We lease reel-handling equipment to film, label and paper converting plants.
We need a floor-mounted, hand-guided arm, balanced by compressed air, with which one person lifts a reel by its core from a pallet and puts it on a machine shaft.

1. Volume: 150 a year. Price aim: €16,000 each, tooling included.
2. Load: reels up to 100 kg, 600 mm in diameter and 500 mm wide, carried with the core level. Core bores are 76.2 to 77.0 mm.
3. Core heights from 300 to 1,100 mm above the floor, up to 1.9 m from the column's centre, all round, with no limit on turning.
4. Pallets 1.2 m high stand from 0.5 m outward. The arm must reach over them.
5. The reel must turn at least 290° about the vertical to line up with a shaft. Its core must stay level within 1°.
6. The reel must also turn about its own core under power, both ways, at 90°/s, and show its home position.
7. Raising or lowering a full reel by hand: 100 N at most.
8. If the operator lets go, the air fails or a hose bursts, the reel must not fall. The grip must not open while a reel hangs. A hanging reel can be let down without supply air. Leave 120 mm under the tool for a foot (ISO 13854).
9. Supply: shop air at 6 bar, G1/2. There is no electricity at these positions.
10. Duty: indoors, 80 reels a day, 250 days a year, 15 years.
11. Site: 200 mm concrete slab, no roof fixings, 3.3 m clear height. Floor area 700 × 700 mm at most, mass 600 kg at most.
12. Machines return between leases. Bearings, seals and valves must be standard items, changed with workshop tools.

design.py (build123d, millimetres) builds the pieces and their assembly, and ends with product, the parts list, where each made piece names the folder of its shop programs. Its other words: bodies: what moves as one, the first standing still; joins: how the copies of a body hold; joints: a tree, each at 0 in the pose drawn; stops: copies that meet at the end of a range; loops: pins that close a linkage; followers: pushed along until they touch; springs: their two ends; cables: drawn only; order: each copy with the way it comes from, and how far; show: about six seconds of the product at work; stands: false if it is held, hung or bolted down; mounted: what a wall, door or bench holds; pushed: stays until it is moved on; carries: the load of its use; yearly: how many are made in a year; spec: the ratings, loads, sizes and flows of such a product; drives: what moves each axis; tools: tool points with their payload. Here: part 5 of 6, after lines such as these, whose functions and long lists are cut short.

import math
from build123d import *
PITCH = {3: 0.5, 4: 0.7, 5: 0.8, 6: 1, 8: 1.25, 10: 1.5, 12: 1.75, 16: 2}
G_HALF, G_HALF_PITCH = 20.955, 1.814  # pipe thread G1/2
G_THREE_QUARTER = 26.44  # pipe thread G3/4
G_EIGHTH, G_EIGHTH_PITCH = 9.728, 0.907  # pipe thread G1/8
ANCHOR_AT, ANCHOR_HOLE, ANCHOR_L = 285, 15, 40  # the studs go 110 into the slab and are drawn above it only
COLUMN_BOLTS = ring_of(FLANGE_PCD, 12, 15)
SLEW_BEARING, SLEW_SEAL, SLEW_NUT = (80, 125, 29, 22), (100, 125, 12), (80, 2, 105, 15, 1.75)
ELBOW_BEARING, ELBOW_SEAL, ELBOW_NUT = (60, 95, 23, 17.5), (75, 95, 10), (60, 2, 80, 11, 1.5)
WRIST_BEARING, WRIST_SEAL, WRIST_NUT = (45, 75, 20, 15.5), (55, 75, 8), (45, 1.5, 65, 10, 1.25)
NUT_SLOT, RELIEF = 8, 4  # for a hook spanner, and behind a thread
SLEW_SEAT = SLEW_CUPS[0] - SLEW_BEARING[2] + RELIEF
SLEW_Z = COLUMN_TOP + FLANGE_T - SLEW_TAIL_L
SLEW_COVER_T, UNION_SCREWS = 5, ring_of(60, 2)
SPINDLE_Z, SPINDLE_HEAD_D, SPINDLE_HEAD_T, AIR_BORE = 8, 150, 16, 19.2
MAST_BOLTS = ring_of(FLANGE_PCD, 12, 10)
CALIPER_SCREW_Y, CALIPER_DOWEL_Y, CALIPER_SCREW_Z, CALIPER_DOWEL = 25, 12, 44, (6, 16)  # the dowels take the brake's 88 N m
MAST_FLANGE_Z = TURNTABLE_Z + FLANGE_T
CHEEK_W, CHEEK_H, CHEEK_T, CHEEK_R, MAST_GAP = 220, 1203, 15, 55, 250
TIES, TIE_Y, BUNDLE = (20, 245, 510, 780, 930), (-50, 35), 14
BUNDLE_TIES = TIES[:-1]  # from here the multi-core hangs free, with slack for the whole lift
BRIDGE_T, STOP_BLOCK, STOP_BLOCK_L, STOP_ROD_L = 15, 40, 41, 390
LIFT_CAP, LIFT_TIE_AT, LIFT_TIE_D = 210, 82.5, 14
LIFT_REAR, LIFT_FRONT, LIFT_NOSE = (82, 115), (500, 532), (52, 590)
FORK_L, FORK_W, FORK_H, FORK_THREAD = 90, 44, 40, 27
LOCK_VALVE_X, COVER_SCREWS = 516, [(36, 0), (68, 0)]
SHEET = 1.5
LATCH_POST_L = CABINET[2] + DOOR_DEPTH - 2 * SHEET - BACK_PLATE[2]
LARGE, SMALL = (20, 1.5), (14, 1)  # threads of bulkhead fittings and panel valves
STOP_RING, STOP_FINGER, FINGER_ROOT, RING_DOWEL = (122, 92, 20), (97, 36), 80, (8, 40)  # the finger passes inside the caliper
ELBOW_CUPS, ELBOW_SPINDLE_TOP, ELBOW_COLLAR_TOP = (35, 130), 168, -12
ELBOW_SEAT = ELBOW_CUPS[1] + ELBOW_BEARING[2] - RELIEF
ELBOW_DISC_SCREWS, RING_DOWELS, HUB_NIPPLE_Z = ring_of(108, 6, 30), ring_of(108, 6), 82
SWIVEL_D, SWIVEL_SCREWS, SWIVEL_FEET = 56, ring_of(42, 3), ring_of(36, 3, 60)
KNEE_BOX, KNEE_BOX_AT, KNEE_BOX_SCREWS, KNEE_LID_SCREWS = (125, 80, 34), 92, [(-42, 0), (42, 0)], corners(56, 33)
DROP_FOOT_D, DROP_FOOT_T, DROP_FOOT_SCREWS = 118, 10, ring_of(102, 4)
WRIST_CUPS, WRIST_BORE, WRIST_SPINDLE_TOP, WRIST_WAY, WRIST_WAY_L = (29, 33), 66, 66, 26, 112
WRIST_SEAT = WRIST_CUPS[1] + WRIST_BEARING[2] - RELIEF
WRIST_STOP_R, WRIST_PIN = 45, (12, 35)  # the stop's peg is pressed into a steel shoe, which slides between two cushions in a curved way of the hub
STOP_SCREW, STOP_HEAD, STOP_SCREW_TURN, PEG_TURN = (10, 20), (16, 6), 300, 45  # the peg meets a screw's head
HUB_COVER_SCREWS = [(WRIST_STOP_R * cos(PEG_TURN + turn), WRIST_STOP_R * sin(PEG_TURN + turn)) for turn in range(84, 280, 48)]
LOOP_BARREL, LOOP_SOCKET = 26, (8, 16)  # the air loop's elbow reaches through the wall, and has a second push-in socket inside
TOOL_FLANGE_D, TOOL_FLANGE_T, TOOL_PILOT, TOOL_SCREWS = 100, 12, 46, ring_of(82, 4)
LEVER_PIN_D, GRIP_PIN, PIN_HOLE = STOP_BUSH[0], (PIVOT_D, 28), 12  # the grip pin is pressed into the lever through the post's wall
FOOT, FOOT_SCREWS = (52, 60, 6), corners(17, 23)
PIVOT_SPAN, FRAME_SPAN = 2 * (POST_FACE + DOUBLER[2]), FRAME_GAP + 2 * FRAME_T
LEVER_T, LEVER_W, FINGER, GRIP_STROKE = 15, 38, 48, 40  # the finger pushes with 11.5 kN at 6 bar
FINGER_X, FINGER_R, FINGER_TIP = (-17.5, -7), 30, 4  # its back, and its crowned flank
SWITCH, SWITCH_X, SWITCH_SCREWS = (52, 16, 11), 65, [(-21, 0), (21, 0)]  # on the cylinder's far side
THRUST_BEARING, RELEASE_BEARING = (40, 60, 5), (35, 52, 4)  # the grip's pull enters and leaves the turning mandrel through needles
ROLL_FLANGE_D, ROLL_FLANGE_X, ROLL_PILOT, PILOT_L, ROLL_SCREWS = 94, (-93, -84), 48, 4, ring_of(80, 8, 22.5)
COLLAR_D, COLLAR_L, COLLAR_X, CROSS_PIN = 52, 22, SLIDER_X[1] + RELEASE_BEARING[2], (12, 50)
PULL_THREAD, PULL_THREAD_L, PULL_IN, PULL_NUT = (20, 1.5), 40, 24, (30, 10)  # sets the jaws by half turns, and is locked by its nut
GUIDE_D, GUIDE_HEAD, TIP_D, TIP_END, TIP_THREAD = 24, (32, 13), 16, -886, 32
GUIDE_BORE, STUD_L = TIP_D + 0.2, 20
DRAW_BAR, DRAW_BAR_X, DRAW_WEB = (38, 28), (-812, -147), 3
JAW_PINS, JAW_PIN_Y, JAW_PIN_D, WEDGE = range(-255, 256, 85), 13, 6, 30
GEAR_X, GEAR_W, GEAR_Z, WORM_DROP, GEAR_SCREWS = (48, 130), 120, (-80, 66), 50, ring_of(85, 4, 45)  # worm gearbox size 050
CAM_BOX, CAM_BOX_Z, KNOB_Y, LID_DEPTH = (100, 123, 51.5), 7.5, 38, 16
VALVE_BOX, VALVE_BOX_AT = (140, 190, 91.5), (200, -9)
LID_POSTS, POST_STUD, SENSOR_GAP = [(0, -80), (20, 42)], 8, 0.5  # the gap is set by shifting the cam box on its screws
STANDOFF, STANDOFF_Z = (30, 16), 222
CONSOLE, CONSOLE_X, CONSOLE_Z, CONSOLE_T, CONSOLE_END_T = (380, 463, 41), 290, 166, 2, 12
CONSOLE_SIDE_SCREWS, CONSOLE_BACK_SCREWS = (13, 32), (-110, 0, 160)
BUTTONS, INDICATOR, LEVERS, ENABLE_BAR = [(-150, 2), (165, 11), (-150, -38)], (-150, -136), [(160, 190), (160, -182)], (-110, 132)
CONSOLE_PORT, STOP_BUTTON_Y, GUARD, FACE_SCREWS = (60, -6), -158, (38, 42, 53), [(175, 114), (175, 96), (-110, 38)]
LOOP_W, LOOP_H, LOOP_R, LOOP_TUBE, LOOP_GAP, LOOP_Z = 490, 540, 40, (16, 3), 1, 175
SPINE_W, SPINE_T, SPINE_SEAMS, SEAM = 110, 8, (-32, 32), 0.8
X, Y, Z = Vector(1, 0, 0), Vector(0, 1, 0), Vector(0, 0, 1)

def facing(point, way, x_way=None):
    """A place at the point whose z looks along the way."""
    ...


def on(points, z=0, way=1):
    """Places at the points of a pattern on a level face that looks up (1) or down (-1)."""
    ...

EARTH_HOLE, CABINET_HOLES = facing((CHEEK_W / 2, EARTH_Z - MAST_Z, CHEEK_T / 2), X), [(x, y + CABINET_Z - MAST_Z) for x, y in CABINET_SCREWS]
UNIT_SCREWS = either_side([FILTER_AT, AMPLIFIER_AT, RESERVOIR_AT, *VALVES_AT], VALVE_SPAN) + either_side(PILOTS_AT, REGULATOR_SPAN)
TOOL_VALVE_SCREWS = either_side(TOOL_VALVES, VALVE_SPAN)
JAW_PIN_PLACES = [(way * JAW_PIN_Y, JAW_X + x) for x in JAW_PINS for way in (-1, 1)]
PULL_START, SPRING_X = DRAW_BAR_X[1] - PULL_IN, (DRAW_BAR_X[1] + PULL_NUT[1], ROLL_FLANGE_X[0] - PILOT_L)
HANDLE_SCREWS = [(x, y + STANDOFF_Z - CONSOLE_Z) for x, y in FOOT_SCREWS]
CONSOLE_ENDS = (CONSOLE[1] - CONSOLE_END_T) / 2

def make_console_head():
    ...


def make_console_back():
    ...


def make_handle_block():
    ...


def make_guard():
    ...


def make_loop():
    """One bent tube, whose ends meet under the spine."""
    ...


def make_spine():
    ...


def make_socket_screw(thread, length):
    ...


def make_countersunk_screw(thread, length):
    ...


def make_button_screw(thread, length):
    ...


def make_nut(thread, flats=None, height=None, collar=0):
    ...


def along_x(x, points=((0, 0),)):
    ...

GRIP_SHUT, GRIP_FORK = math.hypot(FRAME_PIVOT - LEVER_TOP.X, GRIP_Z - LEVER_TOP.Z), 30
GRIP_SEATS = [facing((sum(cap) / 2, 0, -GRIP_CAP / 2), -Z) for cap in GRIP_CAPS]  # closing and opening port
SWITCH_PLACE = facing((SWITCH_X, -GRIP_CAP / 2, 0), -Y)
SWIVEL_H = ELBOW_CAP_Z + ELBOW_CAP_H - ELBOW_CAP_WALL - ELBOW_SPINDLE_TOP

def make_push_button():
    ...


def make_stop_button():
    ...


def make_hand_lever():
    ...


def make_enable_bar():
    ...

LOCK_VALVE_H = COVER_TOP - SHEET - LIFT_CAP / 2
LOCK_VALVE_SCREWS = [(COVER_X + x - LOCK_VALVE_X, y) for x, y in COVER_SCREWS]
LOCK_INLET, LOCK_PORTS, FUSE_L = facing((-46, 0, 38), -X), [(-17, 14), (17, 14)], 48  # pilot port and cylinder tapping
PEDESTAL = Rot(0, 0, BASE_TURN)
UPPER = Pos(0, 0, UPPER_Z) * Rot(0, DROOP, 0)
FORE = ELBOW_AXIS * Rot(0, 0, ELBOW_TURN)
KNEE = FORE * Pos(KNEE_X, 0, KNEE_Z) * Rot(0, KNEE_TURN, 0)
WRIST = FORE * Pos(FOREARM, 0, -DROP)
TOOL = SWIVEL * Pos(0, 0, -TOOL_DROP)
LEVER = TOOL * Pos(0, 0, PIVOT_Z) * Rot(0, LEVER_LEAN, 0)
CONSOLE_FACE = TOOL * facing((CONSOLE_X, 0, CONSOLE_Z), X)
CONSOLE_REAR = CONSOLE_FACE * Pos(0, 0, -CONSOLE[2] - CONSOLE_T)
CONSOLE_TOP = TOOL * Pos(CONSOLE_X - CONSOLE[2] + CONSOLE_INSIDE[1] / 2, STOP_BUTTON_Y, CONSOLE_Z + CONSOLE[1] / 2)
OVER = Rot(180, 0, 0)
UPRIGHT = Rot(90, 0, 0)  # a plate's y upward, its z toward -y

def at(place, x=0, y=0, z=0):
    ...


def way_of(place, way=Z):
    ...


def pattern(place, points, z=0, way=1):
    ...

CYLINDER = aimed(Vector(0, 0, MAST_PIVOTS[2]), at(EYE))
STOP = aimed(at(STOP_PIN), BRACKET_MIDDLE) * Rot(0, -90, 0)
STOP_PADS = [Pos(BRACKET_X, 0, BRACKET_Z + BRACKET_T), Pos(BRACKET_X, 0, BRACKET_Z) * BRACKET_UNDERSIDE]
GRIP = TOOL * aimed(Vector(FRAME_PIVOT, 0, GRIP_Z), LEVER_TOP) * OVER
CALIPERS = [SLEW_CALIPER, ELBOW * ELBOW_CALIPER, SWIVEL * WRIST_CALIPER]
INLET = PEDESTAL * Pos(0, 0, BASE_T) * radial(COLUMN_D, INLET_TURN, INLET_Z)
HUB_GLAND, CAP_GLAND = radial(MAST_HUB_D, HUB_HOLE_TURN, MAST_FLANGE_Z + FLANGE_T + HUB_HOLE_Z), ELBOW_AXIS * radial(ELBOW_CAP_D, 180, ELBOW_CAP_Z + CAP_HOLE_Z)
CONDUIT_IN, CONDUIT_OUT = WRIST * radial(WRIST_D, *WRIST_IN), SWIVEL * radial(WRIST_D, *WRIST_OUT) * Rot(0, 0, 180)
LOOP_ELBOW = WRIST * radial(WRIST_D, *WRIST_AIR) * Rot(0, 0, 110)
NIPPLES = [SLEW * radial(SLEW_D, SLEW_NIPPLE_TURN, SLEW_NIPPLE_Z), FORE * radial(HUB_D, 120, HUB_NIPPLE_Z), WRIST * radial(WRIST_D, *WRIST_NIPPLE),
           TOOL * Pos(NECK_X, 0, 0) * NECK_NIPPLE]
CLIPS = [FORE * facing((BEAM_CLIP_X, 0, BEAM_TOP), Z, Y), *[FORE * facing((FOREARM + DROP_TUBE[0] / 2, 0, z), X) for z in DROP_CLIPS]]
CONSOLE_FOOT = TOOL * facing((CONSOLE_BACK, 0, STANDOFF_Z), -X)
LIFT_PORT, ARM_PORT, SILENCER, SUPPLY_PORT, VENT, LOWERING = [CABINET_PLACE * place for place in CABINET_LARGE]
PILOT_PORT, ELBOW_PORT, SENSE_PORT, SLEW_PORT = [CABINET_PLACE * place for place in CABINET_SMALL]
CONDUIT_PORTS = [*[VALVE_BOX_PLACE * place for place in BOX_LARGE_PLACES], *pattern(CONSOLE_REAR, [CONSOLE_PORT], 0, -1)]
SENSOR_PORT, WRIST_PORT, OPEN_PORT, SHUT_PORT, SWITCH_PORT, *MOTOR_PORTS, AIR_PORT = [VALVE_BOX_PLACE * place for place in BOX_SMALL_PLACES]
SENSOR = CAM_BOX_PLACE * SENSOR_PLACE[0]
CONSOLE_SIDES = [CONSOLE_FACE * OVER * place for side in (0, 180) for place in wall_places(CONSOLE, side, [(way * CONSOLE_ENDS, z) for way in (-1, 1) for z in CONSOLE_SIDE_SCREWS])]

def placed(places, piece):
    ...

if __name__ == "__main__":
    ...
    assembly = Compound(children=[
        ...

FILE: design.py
        CONSOLE_FACE * Pos(0, CONSOLE[1] / 2, -CONSOLE[2]) * UPRIGHT * make_console_head(),  # Console head-1
        CONSOLE_REAR * make_console_back(),  # Console back-1
        CONSOLE_FACE * Pos(0, STANDOFF_Z - CONSOLE_Z, -CONSOLE[2]) * make_handle_block(),  # Handle block-1
        *placed(CONSOLE_SIDES + pattern(CONSOLE_REAR, [(x, way * CONSOLE_ENDS) for way in (-1, 1) for x in CONSOLE_BACK_SCREWS], 0, -1), make_button_screw(4, 10)),  # Console screw
        *placed(pattern(CONSOLE_FACE, FACE_SCREWS), make_button_screw(4, 8)),  # Face screw
        *placed(pattern(CONSOLE_FACE, FACE_SCREWS, -CONSOLE_T, -1), make_nut(4)),  # Face nut
        *placed(pattern(CONSOLE_FOOT, FOOT_SCREWS, FOOT[2]), make_socket_screw(6, 25)),  # Standoff screw
        *placed(pattern(CONSOLE_FACE, BUTTONS), make_push_button()),  # Push button
        CONSOLE_FACE * Pos(*INDICATOR) * make_push_button(),  # Indicator-1
        CONSOLE_FACE * Pos(*LEVERS[0]) * make_hand_lever(),  # Roll lever-1
        CONSOLE_FACE * Pos(*LEVERS[1]) * make_hand_lever(),  # Load lever-1
        CONSOLE_FACE * Pos(*ENABLE_BAR) * make_enable_bar(),  # Enable bar-1
        CONSOLE_TOP * Pos(0, 3, 0) * make_guard(),  # Guard-1
        CONSOLE_TOP * Pos(0, 0, CONSOLE_T) * make_stop_button(),  # Stop button-1
        CONSOLE_FACE * Pos(0, LOOP_Z - CONSOLE_Z, 0) * make_spine(),  # Spine-1
        CONSOLE_FACE * Pos(0, LOOP_Z - CONSOLE_Z, SPINE_T - 1) * make_loop(),  # Loop-1
        *placed(pattern(CONSOLE_FACE, HANDLE_SCREWS, SPINE_T), make_countersunk_screw(6, 25)),  # Spine screw
    ])


# The pieces

CREAM, BLACK, ZINC, STEEL, ANODISED, GREY = "#dccdb4 paint", "black paint", "zinc steel", "ground steel", "anodised aluminium", "#b5ada8 paint"
S235, S355, C45, CRMO, FREE = "mild steel S235", "structural steel S355", "steel C45", "alloy steel 42CrMo4", "free-cutting steel 11SMnPb30"
DC01, STAINLESS, BRONZE, AL_SHEET, AL_BAR = "steel DC01", "stainless steel 304", "phosphor bronze", "aluminium 5052-H32", "aluminium 6061-T6"
HARD_PLATE = "wear steel 450 HB"


def made(material, finish, *names):
    return {name: {"folder": name.lower().replace(" ", "_"), "material": material, "finish": finish} for name in names}


def standard(size, *names):
    return {name: {"bought": size, "finish": STEEL if size.startswith("ISO2338") else ZINC} for name in names}


def unit(name, material, finish, grams, *threads):
    return {"bought": name, "material": material, "finish": finish, "grams": grams, "threads": list(threads)}


def thread(male, diameter, pitch, place, depth):
    """A thread that runs down from a place."""
    return {"male": male, "d": diameter, "pitch": pitch, "from": list(at(place)), "to": list(at(place, z=-depth))}


def stud(diameter, pitch, length):
    return thread(True, diameter, pitch, Pos(), length)


def nut_thread(diameter, pitch, height):
    return thread(False, diameter, pitch, OVER, height)


def swivel_set(name, number, bearing, seal, nut, grams):
    """The bearings, seal, nut and washer of one upright axis."""
    bought = f"taper roller bearing {number}, {bearing[0]} x {bearing[1]} x {bearing[2]}"
    return {f"{name} cup": unit(bought, "bearing steel 100Cr6", STEEL, round(0.35 * grams)),
            f"{name} cone": unit(bought, "bearing steel 100Cr6", STEEL, round(0.65 * grams)),
            f"{name} seal": unit(f"rotary shaft seal {seal[0]} x {seal[1]} x {seal[2]}, type A, nbr", "rubber", "black rubber", round(0.07 * grams)),
            f"{name} nut": unit(f"slotted lock nut KM{nut[0] // 5}, M{nut[0]} x {nut[1]}", "steel", "blackened steel", round(0.33 * grams), nut_thread(nut[0], nut[1], nut[3])),
            f"{name} tab washer": unit(f"tab washer MB{nut[0] // 5}", "steel", ZINC, round(0.04 * grams))}


LIFT_CYLINDER = "low-friction tie-rod air cylinder 200 x 320 with rear ears, pulls 18200 N at 6 bar"
GRIP_CYLINDER = "short tie-rod air cylinder 63 x 40 with magnet and rear eye, 1870 N at 6 bar"
GEAR_MOTOR = "worm gearbox 050, 100 to 1, self-locking, 55 N m, with reversible vane air motor 1.2 N m at 1500 rpm"
CALIPER = "floating caliper brake with carrier, 2500 N, spring-applied through a 10 to 1 wedge, released by a 34 piston at 4 bar"
PIVOT_BEARING, EYE_UNIT = "ball bearing 6306-2RS, 30 x 72 x 19", "spherical plain bearing GE20LO, 20 x 35 x 20"
UNION_UNIT, SWIVEL_UNIT = "rotary air union G1/2, flanged, with hexagon socket and sealing ring", "six-passage air swivel, 10 bar"
THRUST_UNIT, RELEASE_UNIT = [f"axial needle bearing AXK{bore}{outside} with two washers AS{bore}{outside}, {bore} x {outside} x {width}" for bore, outside, width in (THRUST_BEARING, RELEASE_BEARING)]
HINGE_UNIT = "steel cabinet hinge 40 x 26 x 2, countersunk"
PANEL_THREAD = stud(*LARGE, 14)

PIECES = {
    **made(S235, CREAM, "Base plate", "Column", "Brace", "Gusset", "Column flange", "Mast flange", "Mast hub", "Mast foot", "Cheek", "Front web", "Rear web", "Bracket gusset",
           "Elbow cheek", "Wing", "Elbow nose", "Beam strip", "Knee plate", "Drop foot", "End plate"),
    **made(S355, CREAM, "Upper tube", "Lower tube", "Mast boss", "Elbow boss", "Lug", "Stop sleeve", "Stop bracket", "Deck", "Top deck", "Buffer post", "Socket", "Hub", "Beam", "Knee",
           "Drop", "Caliper block", "Beam stud"),
    **made(S355, BLACK, "Slew housing"),
    **made(S235, BLACK, "Housing flange", "Turntable", "Slew cover"),
    **made(S355, "blackened steel", "Slew disc"),
    **made(HARD_PLATE, "blackened steel", "Lever", "Jaw", "Stop ring"),
    **made(STAINLESS, "stainless steel", "Elbow disc", "Wrist disc", "Loop", "Spine"),
    **made(CRMO, STEEL, "Slew spindle", "Elbow spindle", "Mast pin", "Cylinder pin", "Elbow pin", "Stop pin", "Lever pin", "Roll spindle", "Collar", "Pull rod", "Tip stud", "Slider", "Fillet ring"),
    **made("spring steel", "blackened steel", "Return spring"),
    **made(C45, "nickel", "Wrist housing", "Wrist spindle"),
    **made(S355, "nickel", "Stop shoe", "Hub cover"),
    **made("TPU", "black rubber", "Wrist cushion"),
    **made(FREE, ZINC, "Pin cap", "Large cap", "Stop cap"),
    **made(S355, ZINC, "Thrust ring", "Cylinder spacer", "Post", "Neck", "Barrel", "Mandrel tube", "Clevis bridge", "Roll bush", "Rear bush"),
    **made(S235, ZINC, "Keeper", "Strap", "Clevis block", "Post flange", "Post floor", "Doubler", "Rib", "Gear plate", "Post cover", "Foot", "Frame plate", "Standoff",
           "Panel arm", "Mandrel flange", "Mandrel nose", "Home cam", "Back plate", "Post plate"),
    **made(DC01, CREAM, "Cabinet", "Door", "Column cover"),
    **made(DC01, GREY, "Valve cover", "Cam box", "Cam lid", "Valve box", "Valve lid"),
    **made(BRONZE, "bronze", "Guide bush"),
    **made(AL_BAR, ANODISED, "Elbow cap", "Console foot", "Console head", "Handle block", "Mast spacer", "Elbow spacer"),
    **made("aluminium 7075-T6", ANODISED, "Draw bar"),
    **made(AL_SHEET, ANODISED, "Console", "Console back", "Guard"),
    **made(AL_SHEET, "#ead8c2 paint", "Panel"),
    **{name: {"bought": size, "finish": "blackened steel"} for name, size in (("Anchor stud", f"ROD M12x{ANCHOR_L}"), ("Anchor washer", "ISO7089 M12"), ("Anchor nut", "ISO4032 M12"))},
    **standard("ISO4035 M20x1.5", "Pull rod nut"), **standard("ISO4032 M16", "Jam nut"), **standard("ISO4032 M8", "Earth nut"), **standard("ISO7040 M6", "Panel nut"), **standard("ISO4035 M12", "Grip rod nut"),
    **standard("ISO7040 M16", "Stop nut"), **standard("ISO4032 M4", "Face nut"), **standard("ISO7040 M8", "Pivot nut"), **standard("ISO4017 M12x45", "Column bolt"), **standard("ISO4017 M8x35", "Earth stud"),
    **standard("ISO4762 M12x40", "Mast bolt"), **standard("ISO4762 M12x35", "Spindle screw"), **standard("ISO4026 M6x12", "Clevis screw"), **standard("ISO4762 M8x25", "Tool screw"),
    **standard("ISO4762 M8x30", "Mandrel screw"), **standard("ISO4762 M8x20", "Cabinet screw", "Wrist screw", "Gearbox screw"), **standard("ISO4762 M8x16", "Lever screw"), **standard("ISO10642 M6x35", "Ring screw"),
    **standard("ISO4762 M6x20", "Caliper screw"), **standard("ISO4762 M6x25", "Standoff screw"), **standard("ISO4762 M6x12", "Foot screw"),
    **standard("ISO4762 M5x16", "Swivel screw"), **standard("ISO4762 M5x10", "Cover screw"), **standard("ISO4762 M4x12", "Box valve screw"),
    **standard("ISO4762 M4x10", "Unit screw"), **standard("ISO4762 M3x10", "Knee lid screw"), **standard("ISO4762 M3x16", "Switch screw"),
    **standard("ISO10642 M12x30", "End plate screw"), **standard("ISO10642 M8x20", "Cap screw", "Cam screw"), **standard("ISO10642 M6x25", "Spine screw"), **standard("ISO10642 M6x20", "Panel screw", "Hub cover screw"),
    **standard("ISO10642 M6x16", "Disc screw", "Stop cap screw"), **standard("ISO10642 M5x12", "Clip screw"), **standard("ISO10642 M4x12", "Elbow cap screw"),
    **standard("ISO7380 M8x12", "Cam box screw"), **standard("ISO7380 M6x10", "Lid screw"), **standard("ISO7380 M5x8", "Keeper screw", "Knee box screw", "Blanking screw"),
    **standard("ISO7380 M4x10", "Console screw"), **standard("ISO7380 M4x8", "Post cover screw", "Face screw"), **standard("ISO7380 M5x10", "Valve cover screw", "Column cover screw"),
    **standard("ISO2338 5x20", "Clock pin"),
    **{name: unit(f"hardened dowel pin {diameter} m6 x {length}, steel, {kind}", "hardened steel, 60 HRC", STEEL, round(0.0061 * diameter ** 2 * length))
       for kind, pins in (("ISO 8734", {"Cross pin": CROSS_PIN, "Wrist stop": WRIST_PIN, "Grip pin": GRIP_PIN, "Caliper dowel": CALIPER_DOWEL}),
                          ("with a pulling thread, ISO 8735", {"Jaw pin": (JAW_PIN_D, DRAW_BAR[1]), "Ring dowel": RING_DOWEL})) for name, (diameter, length) in pins.items()},
    "Stop rod": unit(f"threaded rod DIN 976 M16 x {STOP_ROD_L}, class 8.8", "steel 8.8", ZINC, 520, stud(16, 2, STOP_ROD_L)),
    "Flange nut": unit("self-locking flange nut DIN 6926 M16, class 8", "steel", ZINC, 55, nut_thread(16, 2, 19)),
    "Stop pad": unit("fabric-reinforced rubber pad 50 x 50 x 5, for 70 N/mm2", "rubber", "black rubber", 13),
    "Stop screw": unit("low-head socket screw DIN 7984 M10 x 20, class 10.9", "alloy steel", ZINC, 19, stud(STOP_SCREW[0], PITCH[STOP_SCREW[0]], STOP_SCREW[1])),
    **swivel_set("Slew", 32016, SLEW_BEARING, SLEW_SEAL, SLEW_NUT, 1270),
    **swivel_set("Elbow", 32012, ELBOW_BEARING, ELBOW_SEAL, ELBOW_NUT, 590),
    **swivel_set("Wrist", 32009, WRIST_BEARING, WRIST_SEAL, WRIST_NUT, 340),
    "Pivot outer ring": unit(PIVOT_BEARING, "bearing steel 100Cr6", STEEL, 190),
    "Pivot inner ring": unit(PIVOT_BEARING, "bearing steel 100Cr6", STEEL, 160),
    "Eye ring": unit(EYE_UNIT, "bearing steel 100Cr6", STEEL, 35),
    "Eye ball": unit(EYE_UNIT, "bearing steel 100Cr6", STEEL, 40),
    "Thrust washer": unit(THRUST_UNIT, "bearing steel 100Cr6", STEEL, 12),
    "Thrust cage": unit(THRUST_UNIT, "bearing steel 100Cr6", STEEL, 28),
    "Release washer": unit(RELEASE_UNIT, "bearing steel 100Cr6", STEEL, 9),
    "Release cage": unit(RELEASE_UNIT, "bearing steel 100Cr6", STEEL, 19),
    "Pivot bush": unit("wrapped composite bush 16 x 18 x 15", "steel, PTFE lined", "bronze", 6),
    "Roll liner": unit("wrapped composite bush 40 x 44 x 25", "steel, PTFE lined", "bronze", 50),
    "Rear liner": unit("wrapped composite bush 35 x 39 x 15", "steel, PTFE lined", "bronze", 26),
    "Ear bush": unit("flanged composite bush 30 x 34 x 26, flange 42", "steel, PTFE lined", "bronze", 46),
    "Pivot shim": unit("pack of shim rings DIN 988, 30 x 42 x 2", "spring steel", STEEL, 10.6),
    "Key": unit("parallel key DIN 6885 A 8 x 7 x 50", "steel C45", STEEL, 21),
    "Lever washer": unit("large washer ISO7093 M8, 24 x 2", "steel", ZINC, 6),
    "Frame pivot": unit("shoulder screw 10 x 30, M8, 12.9", "alloy steel", ZINC, 33, thread(True, 8, 1.25, Pos(0, 0, -FRAME_SPAN), 13)),
    "Buffer": unit("polyurethane sleeve 54 x 27.5 x 26, 95 Shore A", "rubber", "black rubber", 52),
    "Grease nipple": unit("grease nipple DIN 71412 A, M6 x 1", "steel", ZINC, 3, stud(6, 1, 5.5)),
    "Lift cylinder": unit(LIFT_CYLINDER, "aluminium", "#77726e paint", 12500, *[thread(False, G_THREE_QUARTER, G_HALF_PITCH, Pos(x, 0, LIFT_CAP / 2), 16) for x in (sum(LIFT_REAR) / 2, LOCK_VALVE_X)]),
    "Lift barrel": unit(LIFT_CYLINDER, "aluminium", ANODISED, 2700),
    "Lift rod": unit(LIFT_CYLINDER, "chromed steel C45", "chrome", 7500, thread(True, FORK_THREAD, 2, along_x(34 - FORK_L)[0], 50)),
    "Lift rod nut": unit("rod nut M27 x 2", "steel", ZINC, 95, nut_thread(FORK_THREAD, 2, 13.5)),
    "Lift fork": unit("clevis of the lift cylinder, M27 x 2, pin 20", "steel", ZINC, 750, thread(False, FORK_THREAD, 2, facing((-FORK_L, 0, 0), -X), 40)),
    "Fork pin": unit("clevis pin 20 x 48, grooved", "hardened steel", ZINC, 135),
    "Circlip": unit("external circlip DIN 471 20 x 1.2", "spring steel", "blackened steel", 1.5),
    "Grip cylinder": unit(GRIP_CYLINDER, "aluminium", ANODISED, 800, *[thread(False, 3, 0.5, SWITCH_PLACE * place, 8) for place in on(SWITCH_SCREWS)],
                          *[thread(False, G_EIGHTH, G_EIGHTH_PITCH, place, 8) for place in GRIP_SEATS]),
    "Grip lock": unit("pilot-operated non-return valve G1/8 for 8 mm tube, with a swivelling 4 mm pilot port, 10 bar", "aluminium", ANODISED, 25, stud(G_EIGHTH, G_EIGHTH_PITCH, 7)),
    "Grip branch": unit("push-in fitting G1/8 for 8 mm tube, with a swivelling 4 mm branch", "brass", "nickel", 20, stud(G_EIGHTH, G_EIGHTH_PITCH, 7)),
    "Piston switch": unit("twin magnetic piston switch, two 3/2 air valves for 3 mm tube, one normally closed and one normally open", "PA6", "black plastic", 25),
    "Grip rod": unit(GRIP_CYLINDER, "chromed steel C45", "chrome", 330, thread(True, 12, 1.75, along_x(13 - GRIP_FORK)[0], 20)),
    "Grip fork": unit("clevis of the grip cylinder, M12, pin 10", "steel", ZINC, 70, thread(False, 12, 1.75, facing((-GRIP_FORK, 0, 0), -X), 15)),
    "Gear motor": unit(GEAR_MOTOR, "aluminium", "#a89f9a paint", 4300, thread(False, 6, 1, along_x(GEAR_X[1], [(KNOB_Y, 0)])[0], 10),
                       *[thread(False, 8, 1.25, place, 13) for place in along_x(GEAR_X[1], GEAR_SCREWS) + [facing((GEAR_X[0], y, z), -X) for y, z in GEAR_SCREWS]]),
    "Gear output": unit(GEAR_MOTOR, "cast iron", STEEL, 490),
    "Caliper carrier": unit(CALIPER, "steel", ZINC, 135),
    "Caliper": unit(CALIPER, "aluminium", ANODISED, 330),

    "Brake pad": unit(CALIPER, "friction lining", "dark grey plastic", 25),
    "Union body": unit(UNION_UNIT, "aluminium", ANODISED, 220),
    "Union rotor": unit(UNION_UNIT, "stainless steel", "stainless steel", 160, thread(True, G_HALF, G_HALF_PITCH, Pos(0, 0, SLEW_COVER_T + SPINDLE_Z + 12), 12)),
    "Swivel body": unit(SWIVEL_UNIT, "aluminium", ANODISED, 300, *[thread(False, 4, 0.7, place, 10) for place in on(SWIVEL_SCREWS, SWIVEL_H)]),
    "Swivel rotor": unit(SWIVEL_UNIT, "steel", "black plastic", 170),
    "Air inlet": unit("bulkhead air coupling G1/2", "brass", "nickel", 70, stud(G_HALF, G_HALF_PITCH, 14)),
    "Spindle elbow": unit("swivel elbow G1/2 for 14 mm hose", "brass", "nickel", 80, stud(G_HALF, G_HALF_PITCH, 12)),
    "Conduit elbow": unit("conduit elbow M20 x 1.5", "PA6", "black plastic", 15, stud(*LARGE, 10)),
    "Hose gland": unit("cable gland M20 x 1.5 for 10 to 14 mm", "PA6", "black plastic", 12, stud(*LARGE, 9)),
    "Loop elbow": unit("bulkhead push-in elbow M14 x 1, 8 mm tube at both ends", "PA6", "black plastic", 10, stud(*SMALL, LOOP_BARREL)),
    "Lift bulkhead": unit("bulkhead connector M20 x 1.5, 18 mm hose at both ends", "PA6", "black plastic", 14, stud(*LARGE, 9)),
    "Supply bulkhead": unit("bulkhead connector M20 x 1.5, 14 mm hose at both ends", "PA6", "black plastic", 12, stud(*LARGE, 9)),
    "Multi-core bulkhead": unit("gland M20 x 1.5 for a 14 mm sheath, with an insert for one 8 mm and five 3 mm tubes", "PA6", "black plastic", 12, stud(*LARGE, 9)),
    "Large bulkhead": unit("gland M20 x 1.5 for 18 mm conduit, with an insert for twelve 3 mm tubes", "PA6", "black plastic", 12, stud(*LARGE, 9)),
    "Small bulkhead": unit("reducing bulkhead push-in connector M14 x 1, 8 mm tube to 6 mm", "PA6", "black plastic", 6, stud(*SMALL, 9)),
    "Brake bulkhead": unit("reducing bulkhead push-in connector M14 x 1, 8 mm tube to 3 mm", "PA6", "black plastic", 6, stud(*SMALL, 9)),
    "Tube bulkhead": unit("bulkhead push-in connector M14 x 1, 6 mm tube at both ends", "PA6", "black plastic", 5, stud(*SMALL, 9)),
    "Tube gland": unit("gland M14 x 1 for 8 mm tube", "PA6", "black plastic", 5, stud(*SMALL, 9)),
    "Vent hood": {**unit("hooded enclosure vent 148 x 80, M20 x 1.5", "PA6", CREAM, 55, stud(*LARGE, 9)), "inside": "black plastic"},
    "Large lock nut": unit("hex lock nut M20x1.5, 24 across flats, 3 high", "brass", "nickel", 5, nut_thread(*LARGE, 3)),
    "Small lock nut": unit("hex lock nut M14x1, 17 across flats, 3 high", "brass", "nickel", 3, nut_thread(*SMALL, 3)),
    "Silencer": unit("exhaust silencer M20 x 1.5", "PE", "dark grey plastic", 35, stud(*LARGE, 9)),
    "Breather": unit("elbow silencer G3/4", "brass", "nickel", 160, stud(G_THREE_QUARTER, G_HALF_PITCH, 12)),
    "Lock valve": unit("air-piloted 2/2 poppet valve G3/4, normally closed both ways, with a cylinder tapping behind a 0.8 orifice, 10 bar", "aluminium", ANODISED, 480, stud(G_THREE_QUARTER, G_HALF_PITCH, 12),
                       thread(False, G_HALF, G_HALF_PITCH, LOCK_INLET, 14), *[thread(False, 5, 0.8, place, 10) for place in on(LOCK_VALVE_SCREWS, LOCK_VALVE_H)]),
    "Flow fuse": unit("hose-rupture valve G1/2 for 18 mm hose, shuts above 850 l/min either way, self-resetting", "aluminium", ANODISED, 60, stud(G_HALF, G_HALF_PITCH, 12)),
    "Filter regulator": unit("filter regulator G1/2, 40 micron, with lockable shut-off valve", "aluminium", "light grey plastic", 650),
    "Amplifier": unit("air-piloted precision regulator G1/2, 0.1 to 8 bar", "aluminium", ANODISED, 800),
    "Reservoir": unit("pilot air reservoir 0.15 l with four ports, 10 bar", "aluminium", "blue paint", 180),
    "Pilot regulator": unit("relieving precision regulator G1/8, 0.1 to 8 bar", "aluminium", "dark grey paint", 200),
    "Fill valve": unit("air-piloted 2/2 valve G1/8, normally closed, with a needle throttle, 10 bar", "aluminium", ANODISED, 150),
    "Bleed valve": unit("air-piloted 2/2 valve G1/8, normally closed, with a needle throttle and a non-return bypass, 10 bar", "aluminium", ANODISED, 150),
    "Hold valve": unit("air-piloted 2/2 valve G1/8, normally open, with a 0.3 orifice, 10 bar", "aluminium", ANODISED, 150),
    "Set-down valve": unit("adjustable 3/2 pressure threshold valve G1/8, open below 2.1 bar", "aluminium", ANODISED, 150),
    "Delay valve": unit("3/2 time delay valve G1/8, normally closed, opens after 2 s and resets at once, 10 bar", "aluminium", ANODISED, 150),
    "Tube guard": unit("adjustable 3/2 pressure threshold valve G1/8 with two outlets, open above 1.5 bar", "aluminium", ANODISED, 150),
    "Lowering valve": unit("detented turn-knob 2/2 exhaust valve M20 x 1.5, lockable", "PA6", "black plastic", 30, PANEL_THREAD),
    "Supply guard": unit("adjustable 3/2 pressure threshold valve G1/8, open above 4.5 bar", "aluminium", ANODISED, 150),
    "Air valve": unit("air-piloted 3/2 valve G1/8, normally closed, with four outlets, 10 bar", "aluminium", ANODISED, 150),
    "Grip valve": unit("air-piloted 5/2 valve G1/8, bistable, with a non-return inlet, 10 bar", "aluminium", ANODISED, 170),
    "Motor valve": unit("air-piloted 5/3 valve G1/8, centre vented, 10 bar", "aluminium", ANODISED, 170),
    "Sensor relay": unit("back-pressure relay for an air gap sensor, 6 bar", "aluminium", ANODISED, 130),
    "Manifold": unit("push-in manifold for two 8 mm, one 6 mm and three 4 mm tubes, 10 bar", "aluminium", ANODISED, 120),
    "Tapping manifold": unit("push-in manifold for one 6 mm and five 4 mm tubes, 10 bar", "aluminium", ANODISED, 120),
    "Box manifold": unit("push-in manifold for one 8 mm, two 6 mm, one 4 mm and one 3 mm tube, 10 bar", "aluminium", ANODISED, 120),
    "Gauge": {**unit("panel pressure gauge 38, 0 to 10 bar, M32 x 1.5", "steel", "chrome", 60, stud(32, 1.5, 20)), "inside": "white paint"},
    "Gauge nut": unit("hex lock nut M32x1.5, 36 across flats, 4 high", "brass", "nickel", 11, nut_thread(32, 1.5, 4)),
    "Gap sensor": unit("air gap sensor M14 x 1", "brass", "black plastic", 35, stud(*SMALL, 20)),
    "Push button": unit("push-button 3/2 air valve M20 x 1.5", "PA6", "black plastic", 25, PANEL_THREAD),
    "Indicator": unit("air-pressure indicator M20 x 1.5", "PA6", "black plastic", 20, PANEL_THREAD),
    "Roll lever": unit("hand lever 5/3 air valve, spring-centred, M20 x 1.5", "PA6", "black plastic", 45, PANEL_THREAD),
    "Load lever": unit("hand lever with two 3/2 air valves, spring-centred, M20 x 1.5", "PA6", "black plastic", 45, PANEL_THREAD),
    "Enable bar": unit("palm bar 3/2 air valve, spring return, M20 x 1.5", "PA6", "black plastic", 70, PANEL_THREAD),
    "Stop button": unit("latching mushroom 3/2 air valve M20 x 1.5", "PA6", "black plastic", 35, PANEL_THREAD),
    "Latch": unit("cabinet wing fastener M6", "PA6", "black plastic", 6, stud(6, 1, 12)),
    "Knob": unit("knurled knob 26, M6 x 12", "PA6", "black plastic", 8, stud(6, 1, 12)),
    "Fixed leaf": unit(HINGE_UNIT, "steel", ZINC, 15),
    "Moving leaf": unit(HINGE_UNIT, "steel", ZINC, 10),
    "Hinge screw": unit("countersunk tapping screw ISO 7050 2.9 x 6.5 F", "steel", ZINC, 0.3, thread(True, 2.9, -1.1, Pos(0, 0, -1.7), 4.8)),
    **{name: unit(f"hexagon standoff M6 x {length:g}, male and female", "steel", ZINC, round(0.65 * length), stud(6, 1, POST_STUD), thread(False, 6, 1, Pos(0, 0, length), 16))
       for name, length in (("Latch post", LATCH_POST_L), ("Knob post", CAM_BOX[2] - SHEET), ("Lid post", VALVE_BOX[2] - SHEET))},
    "Knee box": unit("air manifold box 125 x 80 x 34", "aluminium", "#9a9594 paint", 330, *[thread(False, 3, 0.5, place, 10) for place in on(KNEE_LID_SCREWS, KNEE_BOX[2])]),
    "Knee lid": unit("clear lid 125 x 80 for a manifold box", "PC", "clear", 35),
    "Conduit clip": unit("conduit clip 18", "PA6", "black plastic", 6),
    "Small tie": unit("self-adhesive hose saddle 8", "PA6", "black plastic", 1),
    "Large tie": unit("self-adhesive hose saddle 14", "PA6", "black plastic", 1),
    "Mast tie": unit("cable tie 4.8 x 200", "PA6", "black plastic", 1),
    "Tool tie": unit("cable tie 4.8 x 160", "PA6", "black plastic", 1),
}
for name, planned in {"Slew spindle": [thread(True, *SLEW_NUT[:2], Pos(0, 0, SLEW_SEAT - RELIEF), SLEW_SEAT - RELIEF - SPINDLE_Z),
                                       *[thread(False, G_HALF, G_HALF_PITCH, place, 16) for place in (Pos(0, 0, SPINDLE_Z) * OVER, Pos(0, 0, MAST_FLANGE_Z + SPINDLE_HEAD_T - SLEW_Z))]],
                      "Elbow spindle": [thread(True, *ELBOW_NUT[:2], Pos(0, 0, ELBOW_SPINDLE_TOP), ELBOW_SPINDLE_TOP - ELBOW_SEAT - RELIEF)],
                      "Wrist spindle": [thread(True, *WRIST_NUT[:2], Pos(0, 0, WRIST_SPINDLE_TOP), WRIST_SPINDLE_TOP - WRIST_SEAT - RELIEF)],
                      "Clevis block": [nut_thread(16, 2, STOP_BLOCK_L)],
                      "Cheek": [thread(False, 8, 1.25, place, 15) for place in [EARTH_HOLE, *on(CABINET_HOLES, CHEEK_T)]],
                      "Pull rod": [thread(True, *PULL_THREAD, Pos(0, 0, PULL_START + PULL_THREAD_L), PULL_THREAD_L)],
                      "Tip stud": [thread(True, 12, 1.75, Pos(0, 0, DRAW_BAR_X[0] + 20), 16), thread(True, 16, 2, Pos(0, 0, TIP_END + TIP_THREAD), TIP_THREAD)],
                      "Draw bar": [thread(False, *PULL_THREAD, Pos(0, 0, DRAW_BAR_X[1]), PULL_IN + 4), thread(False, 12, 1.75, Pos(0, 0, DRAW_BAR_X[0]) * OVER, STUD_L + 3)]}.items():
    PIECES[name]["threads"] = planned


# Order of assembly. Each step also says which body its copies move with.
# Screws and studs without a lock nut, except on the door and the lids, are set with medium threadlocker; it is listed as no join

BODIES, JOINS = {}, []


def of(name, first=1, last=None):
    """The names of copies of a piece, from the first number to the last."""
    return [f"{name}-{k}" for k in range(first, (last or first) + 1)]


def put(body, copies, way=None, travel=60, join=None, to=(), path=None):
    """One step. With a list of bodies, the copies are the parts of a unit; to names what each copy is joined to."""
    for k, copy in enumerate(copies):
        if body:
            BODIES.setdefault(body if isinstance(body, str) else body[k], []).append(copy)
    JOINS.extend([copy, other, join] for copy in (copies if isinstance(body, str) else copies[:1]) for other in to)
    if path:
        return {"put": copies, "path": [list(move) for move in path]}
    return {"put": copies, "from": list(way), "travel": travel} if way else {"put": copies}


def weld(body, copies, way, travel, *to):
    """MIG fillet welds; the handle is TIG welded."""
    return put(body, copies, way, travel, "weld", [name if name[-1].isdigit() else f"{name}-1" for name in to])


def each(body, name, places, first=1, travel=60, sign=1):
    """Copies that each come along the z of their own place."""
    return [put(body, of(name, first + k), way_of(place) * sign, travel) for k, place in enumerate(places)]


def from_the_side(body, name, frame, points, way, travel):
    """Screws on a circle that are brought in from outside it, then run home along the frame's z."""
    return [put(body, of(name, 1 + k), path=[way_of(frame) * way * travel, way_of(frame, Vector(*point).normalized()) * 150]) for k, point in enumerate(points)]


def group(name, *steps):
    return {"group": name, "steps": list(steps)}


def fit(name, way=None, travel=300, path=None):
    return put(None, ["@" + name], way, travel, path=path)


def pressed(name, way, travel, housing):
    """A group that is pressed in by the piece that it is named after."""
    JOINS.append([*of(name), *of(housing), "press"])
    return fit(name.lower(), way, travel)


def taper(name, number, outer, inner, housing, way):
    """The cups are pressed in. The first cone is pressed onto its shoulder; the second slides, so that the nut can set it."""
    JOINS.extend([[f"{name} cone-1", f"{name} spindle-1", "press"]] * (number == 1))
    return put([outer, inner], [f"{name} cup-{number}", f"{name} cone-{number}"], way, 90, "press", of(housing))


def pivot_bearings(link, frame, boss, spacer, first):
    """Two sealed bearings in a boss, with the spacer between their inner rings and a thrust ring in each mouth."""
    pair = [put([link, frame], [f"Pivot outer ring-{first + k}", f"Pivot inner ring-{first + k}"], way, 40, "press", [boss]) for k, way in enumerate((-Y, Y))]
    return [pair[0], put(frame, [spacer], Y, 260), pair[1], *[put(frame, of("Thrust ring", first + k), way, 20) for k, way in enumerate((-Y, Y))]]


def pinned(body, pin, cap, first, screw, shim, opening):
    """The shims come through the fork's opening and are lined up with a drift. Then a pin through both cheeks, with a cap and a screw at each end."""
    return [put(body, of("Pivot shim", shim, shim + 1), opening, 140), put(body, [pin], -Y, 300),
            *[put(body, of(name, number + k), way) for k, way in enumerate((-Y, Y)) for name, number in ((cap, first), ("Cap screw", screw))]]


def caliper_steps(body, number, seat):
    way, name = way_of(CALIPERS[number - 1], X), BRAKES[number - 1]
    return [put(body, of("Caliper dowel", 2 * number - 1, 2 * number), way, 30, "press", of(seat)),
            put([body, f"{name} caliper", f"{name} pad"], [f"{part}-{number}" for part in ("Caliper carrier", "Caliper", "Brake pad")], way),
            put(body, of("Caliper screw", 2 * number - 1, 2 * number), way)]


def through_wall(body, name, places, first, nut, first_nut, opening, reach=10):
    """Each fitting goes in from outside; its lock nut comes through the open side of the box."""
    return [step for k, place in enumerate(places) for step in (put(body, of(name, first + k), way_of(place), 50),
                                                               put(body, of(f"{nut} lock nut", first_nut + k), path=[way_of(place) * -reach, opening * 130]))]


BRAKES, LATCH_NAMES = ("slew", "elbow", "wrist"), ("upper latch", "lower latch")
AHEAD, SIDE, OUT = way_of(TOOL, X), way_of(TOOL, Y), way_of(FORE, X)
LINK_WAY, LINK_UP, STOP_UP, CYLINDER_WAY, CYLINDER_UP, GRIP_WAY = way_of(UPPER, X), way_of(UPPER), way_of(STOP), way_of(CYLINDER, X), way_of(CYLINDER), way_of(GRIP, X)

ORDER = [
    put("pedestal", of("Base plate")),
    weld("pedestal", of("Column"), Z, 100, "Base plate"),
    weld("pedestal", of("Brace", 1, 4) + of("Gusset", 1, 2), Z, 900, "Base plate", "Column"),
    weld("pedestal", of("Column flange"), Z, 60, "Column"),
    *[put("pedestal", of(name, 1, 8), Z) for name in ("Anchor stud", "Anchor washer", "Anchor nut")],
    put("pedestal", of("Air inlet"), way_of(INLET)),
    group("slew housing", put("pedestal", of("Slew housing")), weld("pedestal", of("Housing flange"), -Z, 180, "Slew housing"),
          taper("Slew", 1, "pedestal", "mast", "Slew housing", Z), put("pedestal", of("Slew seal"), Z, 40, "press", of("Slew housing")),
          put("pedestal", of("Slew disc"), Z), put("pedestal", of("Disc screw", 1, 8), Z), put("pedestal", of("Grease nipple"), way_of(NIPPLES[0]))),
    group("slew spindle", put("mast", of("Turntable")), put("mast", of("Slew spindle"), Z, 350), put("mast", of("Spindle screw", 1, 8), Z), put("mast", of("Spindle elbow"), Z)),
    group("mast", put("mast", of("Mast flange")), weld("mast", of("Mast hub"), Z, 60, "Mast flange"), weld("mast", of("Mast foot"), Z, 60, "Mast hub"),
          weld("mast", of("Front web") + of("Rear web"), Z, 60, "Mast foot"),
          weld("mast", of("Stop bracket"), X, 220, "Front web", "Rear web"), weld("mast", of("Bracket gusset"), X, 160, "Front web", "Stop bracket"),
          *[weld("mast", of("Cheek", 1 + k), way, 60, "Mast foot", "Front web", "Rear web") for k, way in enumerate((-Y, Y))],
          *[put("mast", of("Stop pad", 1 + k), way_of(pad), 20, "glue", of("Stop bracket")) for k, pad in enumerate(STOP_PADS)],
          fit("slew spindle", -Z, 100), put("mast", of("Mast bolt", 1, len(MAST_BOLTS)), -Z),
          fit("slew housing", -Z, 320), taper("Slew", 2, "pedestal", "mast", "Slew housing", -Z), put("mast", of("Slew tab washer"), -Z), put("mast", of("Slew nut"), -Z),
          put("pedestal", of("Slew cover"), -Z), put("pedestal", of("Cover screw", 1, 4), -Z), put(["pedestal", "mast"], of("Union body") + of("Union rotor"), -Z), put("pedestal", of("Cover screw", 5, 6), -Z),
          *caliper_steps("mast", 1, "Mast flange"), put("mast", of("Hose gland"), way_of(HUB_GLAND)), put("mast", of("Earth nut"), X), put("mast", of("Earth stud"), X)),
    fit("mast", Z, 240),
    *from_the_side("pedestal", "Column bolt", PEDESTAL, COLUMN_BOLTS, -1, 50),
    put("pedestal", of("Column cover"), way_of(INLET)),
    put("pedestal", of("Column cover screw", 1, 2), way_of(INLET)),
    group("stop rod", put("stop rod", of("Clevis bridge")), weld("stop rod", of("Strap", 1, 2), STOP_UP, 60, "Clevis bridge"), weld("stop rod", of("Clevis block"), -STOP_UP, 60, "Clevis bridge"),
          put("stop rod", of("Stop rod"), -STOP_UP), put("stop rod", of("Clevis screw"), -Y), put("stop rod", of("Jam nut"), -STOP_UP, 380), put("stop rod", of("Flange nut"), -STOP_UP, 380)),
    group("lower link", put("lower link", of("Lower tube")), weld("lower link", of("Mast boss"), -LINK_WAY, 80, "Lower tube"), weld("lower link", of("Elbow boss"), LINK_WAY, 80, "Lower tube"),
          weld("lower link", of("Stop sleeve"), -Y, 120, "Lower tube"), *[put("lower link", of("Pivot bush", 1 + k), way, 30, "press", of("Stop sleeve")) for k, way in enumerate((-Y, Y))],
          *pivot_bearings("lower link", "mast", "Mast boss-1", "Mast spacer-1", 1), *pivot_bearings("lower link", "elbow bracket", "Elbow boss-1", "Elbow spacer-1", 5),
          fit("stop rod", -STOP_UP, 120), put("stop rod", of("Stop pin"), -Y, 130),
          *[put("stop rod", of(name, 1 + k), way) for k, way in enumerate((-Y, Y)) for name in ("Stop cap", "Stop cap screw")]),
    fit("lower link", STOP_UP, 1150),
    *pinned("mast", "Mast pin-1", "Large cap", 1, 1, 1, X),
    put("stop rod", of("Flange nut", 2), -STOP_UP, 90),
    put("stop rod", of("Stop nut"), -STOP_UP),
    group("upper link", put("upper link", of("Upper tube")), weld("upper link", of("Mast boss", 2) + of("Elbow boss", 2), -Y, 220, "Upper tube"),
          weld("upper link", of("Lug"), LINK_UP, 120, "Upper tube"),
          *pivot_bearings("upper link", "mast", "Mast boss-2", "Mast spacer-2", 3), *pivot_bearings("upper link", "elbow bracket", "Elbow boss-2", "Elbow spacer-2", 7),
          put(["upper link", "lift rod"], of("Eye ring") + of("Eye ball"), -Y, 40, "press", of("Lug")),
          *[put("upper link", copies, way) for k, way in enumerate((-Y, Y)) for copies in (of("Keeper", 1 + k), of("Keeper screw", 1 + 2 * k, 2 + 2 * k))],
          put("upper link", of("Small tie", 1, len(TIES)) + of("Large tie", 1, len(BUNDLE_TIES)), LINK_UP, 30, "glue", of("Upper tube"))),
    fit("upper link", LINK_WAY, 200),
    *pinned("mast", "Mast pin-2", "Pin cap", 1, 3, 3, -X),
    group("elbow bracket", put("elbow bracket", of("Socket")), *[weld("elbow bracket", of(name), way, 60, "Socket") for name, way in (("Deck", -Z), ("Top deck", Z))],
          weld("elbow bracket", of("Buffer post"), Z, 60, "Top deck"),
          *[weld("elbow bracket", of("Elbow cheek", 1 + k), way, 60, "Deck", "Top deck") for k, way in enumerate((-Y, Y))],
          *[weld("elbow bracket", of("Wing", 1 + k), way + X, 60, "Deck", "Top deck", f"Elbow cheek-{1 + k}") for k, way in enumerate((-Y, Y))],
          weld("elbow bracket", of("Elbow nose"), X, 60, "Deck", "Top deck", "Wing-1", "Wing-2"), weld("elbow bracket", of("Caliper block"), X, 60, "Elbow nose"),
          put("elbow bracket", of("Elbow spindle"), Z, 220), put("elbow bracket", of("End plate"), -Z), put("elbow bracket", of("Clock pin", 1, 2), -Z, 40, "press", of("End plate")),
          put("elbow bracket", of("End plate screw"), -Z), put("elbow bracket", of("Buffer"), Z, 40, "press", of("Buffer post"))),
    fit("elbow bracket", X, 120),
    *pinned("elbow bracket", "Elbow pin-1", "Pin cap", 5, 7, 5, -X),
    *pinned("elbow bracket", "Elbow pin-2", "Pin cap", 7, 9, 7, -X),
    group("lift cylinder", put(["lift cylinder", "lift cylinder", "lift rod"], of("Lift cylinder") + of("Lift barrel") + of("Lift rod")),
          *[put("lift cylinder", of("Ear bush", 1 + k), way, 40, "press", of("Lift cylinder")) for k, way in enumerate((-Y, Y))],
          put("lift rod", of("Lift rod nut"), CYLINDER_WAY), put("lift rod", of("Lift fork"), CYLINDER_WAY),
          put("lift cylinder", of("Lock valve") + of("Breather"), CYLINDER_UP), put("lift cylinder", of("Flow fuse"), -CYLINDER_WAY),
          put("lift cylinder", of("Valve cover"), CYLINDER_UP, 80), put("lift cylinder", of("Valve cover screw", 1, 2), CYLINDER_UP)),
    fit("lift cylinder", CYLINDER_UP, 250),
    put("mast", of("Cylinder spacer", 1, 2), Z, 140),
    *pinned("mast", "Cylinder pin-1", "Pin cap", 3, 5, 9, Z),
    put("lift rod", of("Fork pin"), -Y),
    put("lift rod", of("Circlip"), Y, 20, "snap", of("Fork pin")),
    group("cabinet", put("mast", of("Cabinet")), put("mast", of("Back plate"), -Y, 130),
          *[step for k, (name, place) in enumerate((("Lift bulkhead", LIFT_PORT), ("Supply bulkhead", SUPPLY_PORT), ("Multi-core bulkhead", ARM_PORT), ("Silencer", SILENCER), ("Vent hood", VENT)))
            for step in through_wall("mast", name, [place], 1, "Large", 1 + k, -Y)],
          *through_wall("mast", "Small bulkhead", [ELBOW_PORT, SLEW_PORT], 1, "Small", 1, -Y), *through_wall("mast", "Tube bulkhead", [PILOT_PORT, SENSE_PORT], 1, "Small", 3, -Y),
          *through_wall("mast", "Lowering valve", [LOWERING], 1, "Large", 16, -Y, 22)),
    fit("cabinet", -Y, 100),
    put("mast", of("Cabinet screw", 1, 4), -Y, 130),
    put("mast", of("Filter regulator") + of("Amplifier") + of("Reservoir") + of("Pilot regulator", 1, 2) + of("Fill valve") + of("Air valve") + of("Manifold")
        + of("Bleed valve") + of("Hold valve") + of("Tapping manifold") + of("Set-down valve") + of("Delay valve") + of("Tube guard") + of("Supply guard"), -Y, 130),
    put("mast", of("Unit screw", 1, len(UNIT_SCREWS)), -Y, 130),
    put("mast", of("Latch post", 1, 2), -Y, 130),
    group("door", put("door", of("Door")), put("door", of("Gauge", 1, 2), -Y), put("door", of("Gauge nut", 1, 2), Y)),
    fit("door", -Y, 100),
    *[put(["mast", "door"], of("Fixed leaf", k) + of("Moving leaf", k), -X) for k in (1, 2)],
    put("mast", of("Hinge screw", 1, 4), -X),
    put("door", of("Hinge screw", 5, 8), -X),
    *[put(name, of("Latch", 1 + k), -Y) for k, name in enumerate(LATCH_NAMES)],
    group("forearm", put("forearm", of("Hub")), weld("forearm", of("Beam"), OUT, 60, "Hub"), weld("forearm", of("Beam strip"), Z, 60, "Beam"), weld("forearm", of("Beam stud"), -Z, 30, "Beam"),
          weld("forearm", of("Knee plate"), OUT, 60, "Beam", "Beam strip"), weld("forearm", of("Knee"), way_of(KNEE, X), 60, "Knee plate"),
          weld("forearm", of("Drop"), -Z, 60, "Knee"), weld("forearm", of("Drop foot"), -Z, 60, "Drop"),
          taper("Elbow", 1, "forearm", "elbow bracket", "Hub", -Z), put("forearm", of("Elbow seal"), -Z, 40, "press", of("Hub")),
          *[put("forearm", copies, -Z) for copies in (of("Elbow disc"), of("Stop ring"), of("Ring screw", 1, 6))], put("forearm", of("Ring dowel", 1, len(RING_DOWELS)), -Z, 60, "press", of("Hub")),
          put("forearm", of("Grease nipple", 2), way_of(NIPPLES[1])),
          *[put("forearm", copies, way_of(KNEE)) for copies in (of("Knee box"), of("Knee box screw", 1, 2), of("Knee lid"), of("Knee lid screw", 1, 4))],
          *each("forearm", "Conduit clip", CLIPS), *each("forearm", "Clip screw", CLIPS), put("forearm", of("Blanking screw"), OUT)),
    fit("forearm", Z, 200),
    taper("Elbow", 2, "forearm", "elbow bracket", "Hub", Z),
    put("elbow bracket", of("Elbow tab washer"), Z),
    put("elbow bracket", of("Elbow nut"), Z),
    put(["elbow bracket", "forearm"], of("Swivel body") + of("Swivel rotor"), Z),
    *[put("elbow bracket", copies, Z, 90) for copies in (of("Swivel screw", 1, 3), of("Elbow cap"), of("Elbow cap screw", 1, 3))],
    put("elbow bracket", of("Hose gland", 2), -X),
    *caliper_steps("elbow bracket", 2, "Caliper block"),
    group("stop shoe", put("tool", of("Stop shoe")), put("tool", of("Wrist stop"), Z, 30, "press", of("Stop shoe"))),
    group("wrist hub", put("tool", of("Wrist spindle")), fit("stop shoe", Z, 120), put("tool", of("Wrist cushion", 1, 2), Z, 120),
          put("tool", of("Hub cover"), Z, 100), put("tool", of("Hub cover screw", 1, len(HUB_COVER_SCREWS)), Z), put("tool", of("Conduit elbow", 2), way_of(CONDUIT_OUT))),
    group("wrist", put("forearm", of("Wrist housing")), taper("Wrist", 1, "forearm", "tool", "Wrist housing", -Z),
          put("forearm", of("Wrist seal"), -Z, 40, "press", of("Wrist housing")), put("forearm", of("Wrist disc"), -Z), put("forearm", of("Disc screw", 9, 14), -Z),
          put("forearm", of("Stop screw"), -Z),
          fit("wrist hub", -Z, 100), taper("Wrist", 2, "forearm", "tool", "Wrist housing", Z), put("tool", of("Wrist tab washer"), Z), put("tool", of("Wrist nut"), Z),
          put("forearm", of("Conduit elbow"), way_of(CONDUIT_IN)), put("forearm", of("Loop elbow"), way_of(LOOP_ELBOW)),
          put("forearm", of("Grease nipple", 3), way_of(NIPPLES[2])), *caliper_steps("tool", 3, "Wrist spindle")),
    fit("wrist", -Z, 60),
    *from_the_side("forearm", "Wrist screw", WRIST, DROP_FOOT_SCREWS, 1, 40),
    group("draw bar", put("draw bar", of("Pull rod")), put("draw bar", of("Pull rod nut"), -AHEAD), put("draw bar", of("Draw bar"), -AHEAD)),
    *[group(f"{name.lower()} bush", put("tool", of(f"{name} bush")), put("tool", of(f"{name} liner"), AHEAD, 40, "press", of(f"{name} bush"))) for name in ("Roll", "Rear")],
    group("mandrel", put("mandrel", of("Mandrel tube")), weld("mandrel", of("Mandrel flange"), AHEAD, 60, "Mandrel tube"), weld("mandrel", of("Mandrel nose"), -AHEAD, 60, "Mandrel tube"),
          put("mandrel", of("Guide bush"), -AHEAD, 40, "press", of("Mandrel nose")), fit("draw bar", AHEAD, 740), put("draw bar", of("Tip stud"), -AHEAD, 100),
          put("near jaw", of("Jaw"), -SIDE), put("far jaw", of("Jaw", 2), SIDE), put("draw bar", of("Jaw pin", 1, len(JAW_PIN_PLACES)), -Z, 60, "press", of("Draw bar")), put("draw bar", of("Stop nut", 2), -AHEAD),
          put("mandrel", of("Return spring"), AHEAD, 190), put("mandrel", of("Roll spindle"), AHEAD, 140), put("mandrel", of("Mandrel screw", 1, len(ROLL_SCREWS)), AHEAD),
          put("mandrel", of("Fillet ring"), AHEAD, 240), put(["tool", "mandrel"], of("Thrust washer") + of("Thrust cage"), AHEAD, 240), pressed("Roll bush", AHEAD, 240, "Barrel"),
          put("slider", of("Slider"), AHEAD, 200), put(["slider", "draw bar"], of("Release washer") + of("Release cage"), AHEAD, 160),
          put("draw bar", of("Collar"), AHEAD, 160), put("draw bar", of("Cross pin"), SIDE, 60, "press", of("Collar")), put("mandrel", of("Key"), SIDE, 30, "press", of("Roll spindle"))),
    group("grip cylinder", put(["grip cylinder", "grip rod"], of("Grip cylinder") + of("Grip rod")), put("grip rod", of("Grip rod nut"), GRIP_WAY), put("grip rod", of("Grip fork"), GRIP_WAY),
          put("grip cylinder", of("Piston switch"), SIDE), put("grip cylinder", of("Switch screw", 1, 2), SIDE)),
    group("frame", put("tool", of("Frame plate", 1, 2)), weld("tool", of("Foot", 1, 2), -AHEAD, 60, "Frame plate-1", "Frame plate-2"), fit("grip cylinder", GRIP_WAY, 200),
          put("tool", of("Frame pivot"), -SIDE), put("tool", of("Pivot nut"), SIDE),
          put("grip cylinder", of("Grip lock") + of("Grip branch"), -way_of(GRIP), 80)),
    group("lever", put("lever", of("Lever")), put("lever", of("Pivot bush", 3), SIDE, 30, "press", of("Lever"))),
    group("post", put("tool", of("Barrel")), weld("tool", of("Neck"), Z, 60, "Barrel"), weld("tool", of("Rib"), Z, 60, "Barrel", "Neck"), weld("tool", of("Gear plate"), SIDE, 60, "Barrel"),
          weld("tool", of("Post floor"), Z, 60, "Neck"), weld("tool", of("Post"), Z, 60, "Post floor"), weld("tool", of("Post flange"), Z, 60, "Post"),
          *[weld("tool", of("Doubler", 1 + k), way, 40, "Post") for k, way in enumerate((-SIDE, SIDE))],
          pressed("Rear bush", AHEAD, 40, "Barrel"), put(["tool", "mandrel"], of("Gear motor") + of("Gear output"), AHEAD),
          put("tool", of("Gearbox screw", 1, 4), -AHEAD, 130), fit("mandrel", -AHEAD, 240), put("tool", of("Grease nipple", 4), SIDE),
          {**fit("lever", Z, 520), "turn": {"at": list(at(LEVER, FINGER_X[1] - FINGER_R, 0, -FINGER)), "axis": list(SIDE), "angle": -1.1}}, put("tool", of("Lever pin"), -SIDE, 100),
          *[put("tool", of(name, 1 + k), way, 30) for k, way in enumerate((-SIDE, SIDE)) for name in ("Lever washer", "Lever screw")]),
    fit("post", -Z, 60),
    *from_the_side("tool", "Tool screw", TOOL, TOOL_SCREWS, -1, 30),
    fit("frame", AHEAD, 100),
    put("tool", of("Foot screw", 1, 8), AHEAD, 25),
    put("lever", of("Grip pin"), -SIDE, 60, "press", of("Lever")),
    put("tool", of("Post cover") + of("Post plate"), -SIDE),
    put("tool", of("Post cover screw", 1, 3), -SIDE),
    group("cam box", put("tool", of("Cam box")), *through_wall("tool", "Gap sensor", [SENSOR], 1, "Small", 13, AHEAD, 45)),
    fit("cam box", AHEAD),
    put("tool", of("Cam box screw", 1, 4) + of("Knob post"), AHEAD),
    put("mandrel", of("Home cam"), AHEAD),
    put("mandrel", of("Cam screw"), AHEAD),
    put("tool", of("Cam lid"), AHEAD),
    put("tool", of("Knob"), AHEAD),
    group("valve box", put("tool", of("Valve box")), *through_wall("tool", "Large bulkhead", CONDUIT_PORTS[:2], 1, "Large", 6, AHEAD),
          *through_wall("tool", "Small bulkhead", [OPEN_PORT, SHUT_PORT], 3, "Small", 5, AHEAD), *through_wall("tool", "Tube bulkhead", [SENSOR_PORT, *MOTOR_PORTS], 3, "Small", 7, AHEAD),
          *through_wall("tool", "Brake bulkhead", [WRIST_PORT], 1, "Small", 10, AHEAD), *through_wall("tool", "Tube gland", [SWITCH_PORT, AIR_PORT], 1, "Small", 11, AHEAD)),
    fit("valve box", AHEAD),
    *[put("tool", copies, AHEAD, 100) for copies in (of("Sensor relay") + of("Grip valve") + of("Box manifold") + of("Motor valve"), of("Box valve screw", 1, len(TOOL_VALVE_SCREWS)),
                                                    of("Lid post", 1, 2), of("Valve lid"), of("Lid screw", 1, 2))],
    *[group(f"panel arm {1 + k}", put("tool", of("Foot", 4 + k)), weld("tool", of("Panel arm", 1 + k), -AHEAD, 60, f"Foot-{4 + k}"), weld("tool", of("Foot", 7 + k), -AHEAD, 60, f"Panel arm-{1 + k}")) for k in (0, 1)],
    fit("panel arm 1", -AHEAD),
    fit("panel arm 2", -AHEAD),
    put("tool", of("Foot screw", 13, 20), -AHEAD, 25),
    put("tool", of("Panel"), -AHEAD),
    put("tool", of("Panel screw", 1, 8), -AHEAD),
    put("tool", of("Panel nut", 1, 8), AHEAD, 25),
